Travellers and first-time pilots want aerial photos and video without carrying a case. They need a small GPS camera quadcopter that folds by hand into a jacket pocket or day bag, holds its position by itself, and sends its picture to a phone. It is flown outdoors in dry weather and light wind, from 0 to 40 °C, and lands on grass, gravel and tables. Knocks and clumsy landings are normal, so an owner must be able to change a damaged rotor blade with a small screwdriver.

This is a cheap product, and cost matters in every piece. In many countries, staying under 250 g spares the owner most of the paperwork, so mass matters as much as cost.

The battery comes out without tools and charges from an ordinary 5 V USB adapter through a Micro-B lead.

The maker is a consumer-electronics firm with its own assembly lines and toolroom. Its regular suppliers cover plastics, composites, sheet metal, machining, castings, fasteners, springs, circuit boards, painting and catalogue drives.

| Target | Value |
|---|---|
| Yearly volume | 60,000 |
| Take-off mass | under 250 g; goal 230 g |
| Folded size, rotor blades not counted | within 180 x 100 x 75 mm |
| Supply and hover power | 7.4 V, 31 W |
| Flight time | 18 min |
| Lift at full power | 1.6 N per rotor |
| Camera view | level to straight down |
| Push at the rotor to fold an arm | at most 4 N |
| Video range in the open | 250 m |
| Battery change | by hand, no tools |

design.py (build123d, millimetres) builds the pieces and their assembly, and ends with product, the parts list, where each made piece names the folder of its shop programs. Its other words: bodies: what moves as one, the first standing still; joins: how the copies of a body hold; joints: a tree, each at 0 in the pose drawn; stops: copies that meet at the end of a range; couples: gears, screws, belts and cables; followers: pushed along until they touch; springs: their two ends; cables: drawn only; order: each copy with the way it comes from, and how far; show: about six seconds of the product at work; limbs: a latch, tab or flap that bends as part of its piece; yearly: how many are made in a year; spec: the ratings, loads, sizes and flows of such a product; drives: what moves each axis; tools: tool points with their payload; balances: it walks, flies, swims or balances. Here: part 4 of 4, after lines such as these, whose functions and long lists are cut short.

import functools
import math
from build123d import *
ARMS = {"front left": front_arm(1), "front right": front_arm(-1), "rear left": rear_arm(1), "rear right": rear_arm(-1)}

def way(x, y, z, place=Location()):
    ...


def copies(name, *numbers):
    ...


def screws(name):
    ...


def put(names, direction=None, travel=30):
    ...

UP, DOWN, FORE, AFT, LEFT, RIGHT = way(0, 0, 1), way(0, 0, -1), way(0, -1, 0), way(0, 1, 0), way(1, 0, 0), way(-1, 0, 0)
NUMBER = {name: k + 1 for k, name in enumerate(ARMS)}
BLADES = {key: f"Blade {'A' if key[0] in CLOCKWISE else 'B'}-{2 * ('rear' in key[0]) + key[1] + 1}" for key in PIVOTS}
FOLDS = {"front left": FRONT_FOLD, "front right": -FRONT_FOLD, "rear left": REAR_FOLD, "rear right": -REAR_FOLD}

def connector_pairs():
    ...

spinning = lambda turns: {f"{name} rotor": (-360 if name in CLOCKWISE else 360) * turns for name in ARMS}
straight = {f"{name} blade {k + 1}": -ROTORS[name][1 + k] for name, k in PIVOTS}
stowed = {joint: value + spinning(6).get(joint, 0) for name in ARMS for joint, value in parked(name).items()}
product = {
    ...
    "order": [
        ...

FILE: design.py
        # The cells' leads stand up through the board, and are soldered from above before the lid goes on
        {"group": "battery", "steps": [put("Battery tub-1"), put("Latch cover-1", UP), put("Cell-1", UP), put("Cell-2", UP), put("Cell guard-1", UP),
                                       put("@battery board", UP, 15), put(screws("Battery screw"), UP, 12), put("Power button-1", UP, 12), put("Battery lid-1", UP, 20)]},
        put("Lower shell-1"),
        put("@visor", UP, 25), put(screws("Visor screw"), AFT, 8),
        put("@camera", DOWN, 30), put(screws("Mount screw"), UP, 15),
        put(copies("Hinge pin", *NUMBER.values()), DOWN, 40),
        *[step for name, arm in ARMS.items() for step in (put(f"@{name} arm", UP, 60), put(f"Hinge washer-{NUMBER[name]}", UP, 8), put(f"Hinge clip-{NUMBER[name]}", way(1, 0, 0, arm), 8))],
        put("Video module-1", DOWN, 15), put(screws("Video screw"), DOWN, 12), put("Flow camera-1", DOWN, 12),
        put(copies("Module plug", 1, 2), FORE, 3), put("Module plug-3", AFT, 3), put(copies("Antenna plug", 1, 2), DOWN, 8),
        put("@belly", DOWN, 20), put(screws("Belly screw"), DOWN, 12),
        put("Board tray-1", UP, 25), put(screws("Tray screw"), UP, 25), put("Heat sink-1", UP, 15), put(copies("Thermal pad", *NUMBER.values()), UP, 15),
        put(["GPS module-1", "GPS patch-1"], UP, 15), put(screws("GPS screw"), UP, 15),
        put("@flight board", UP, 25), put(screws("Board screw"), UP, 15), put([plug for _, plug in connector_pairs()], UP, 10),
        put("Top cover-1", UP, 40), put(screws("Cover screw"), DOWN, 25),
        put("@battery", AFT, 95),
        *[step for key, blade in BLADES.items() for step in (put(blade, UP, 15), put(f"Blade screw-{list(BLADES).index(key) + 1}", UP, 12))],
    ],
    "show": [
        {"move": {**spinning(1), **straight}, "seconds": 1},
        {"move": {**spinning(3.5), "camera tilt": 85}, "seconds": 1.5, "steady": True},
        {"move": {**spinning(5.5), "camera tilt": 0}, "seconds": 1.2, "steady": True},
        {"move": stowed, "seconds": 0.8},
        {"move": {f"{name} fold": fold for name, fold in FOLDS.items() if "rear" in name}, "seconds": 1},
        {"move": {f"{name} fold": fold for name, fold in FOLDS.items() if "front" in name}, "seconds": 1},
    ],
    # At 250 g it hovers at 8,000 rpm on 31 W, at the estimated 261 g on 33 W; at 4 A each rotor turns 13,000 rpm and lifts 1.6 N.
    "spec": {"grams": 230, "volts": 7.4, "watts": 31, "run_hours": 0.3, "loads": [{"on": f"Motor bell-{n}", "newtons": 1.6, "way": UP} for n in NUMBER.values()]},
}
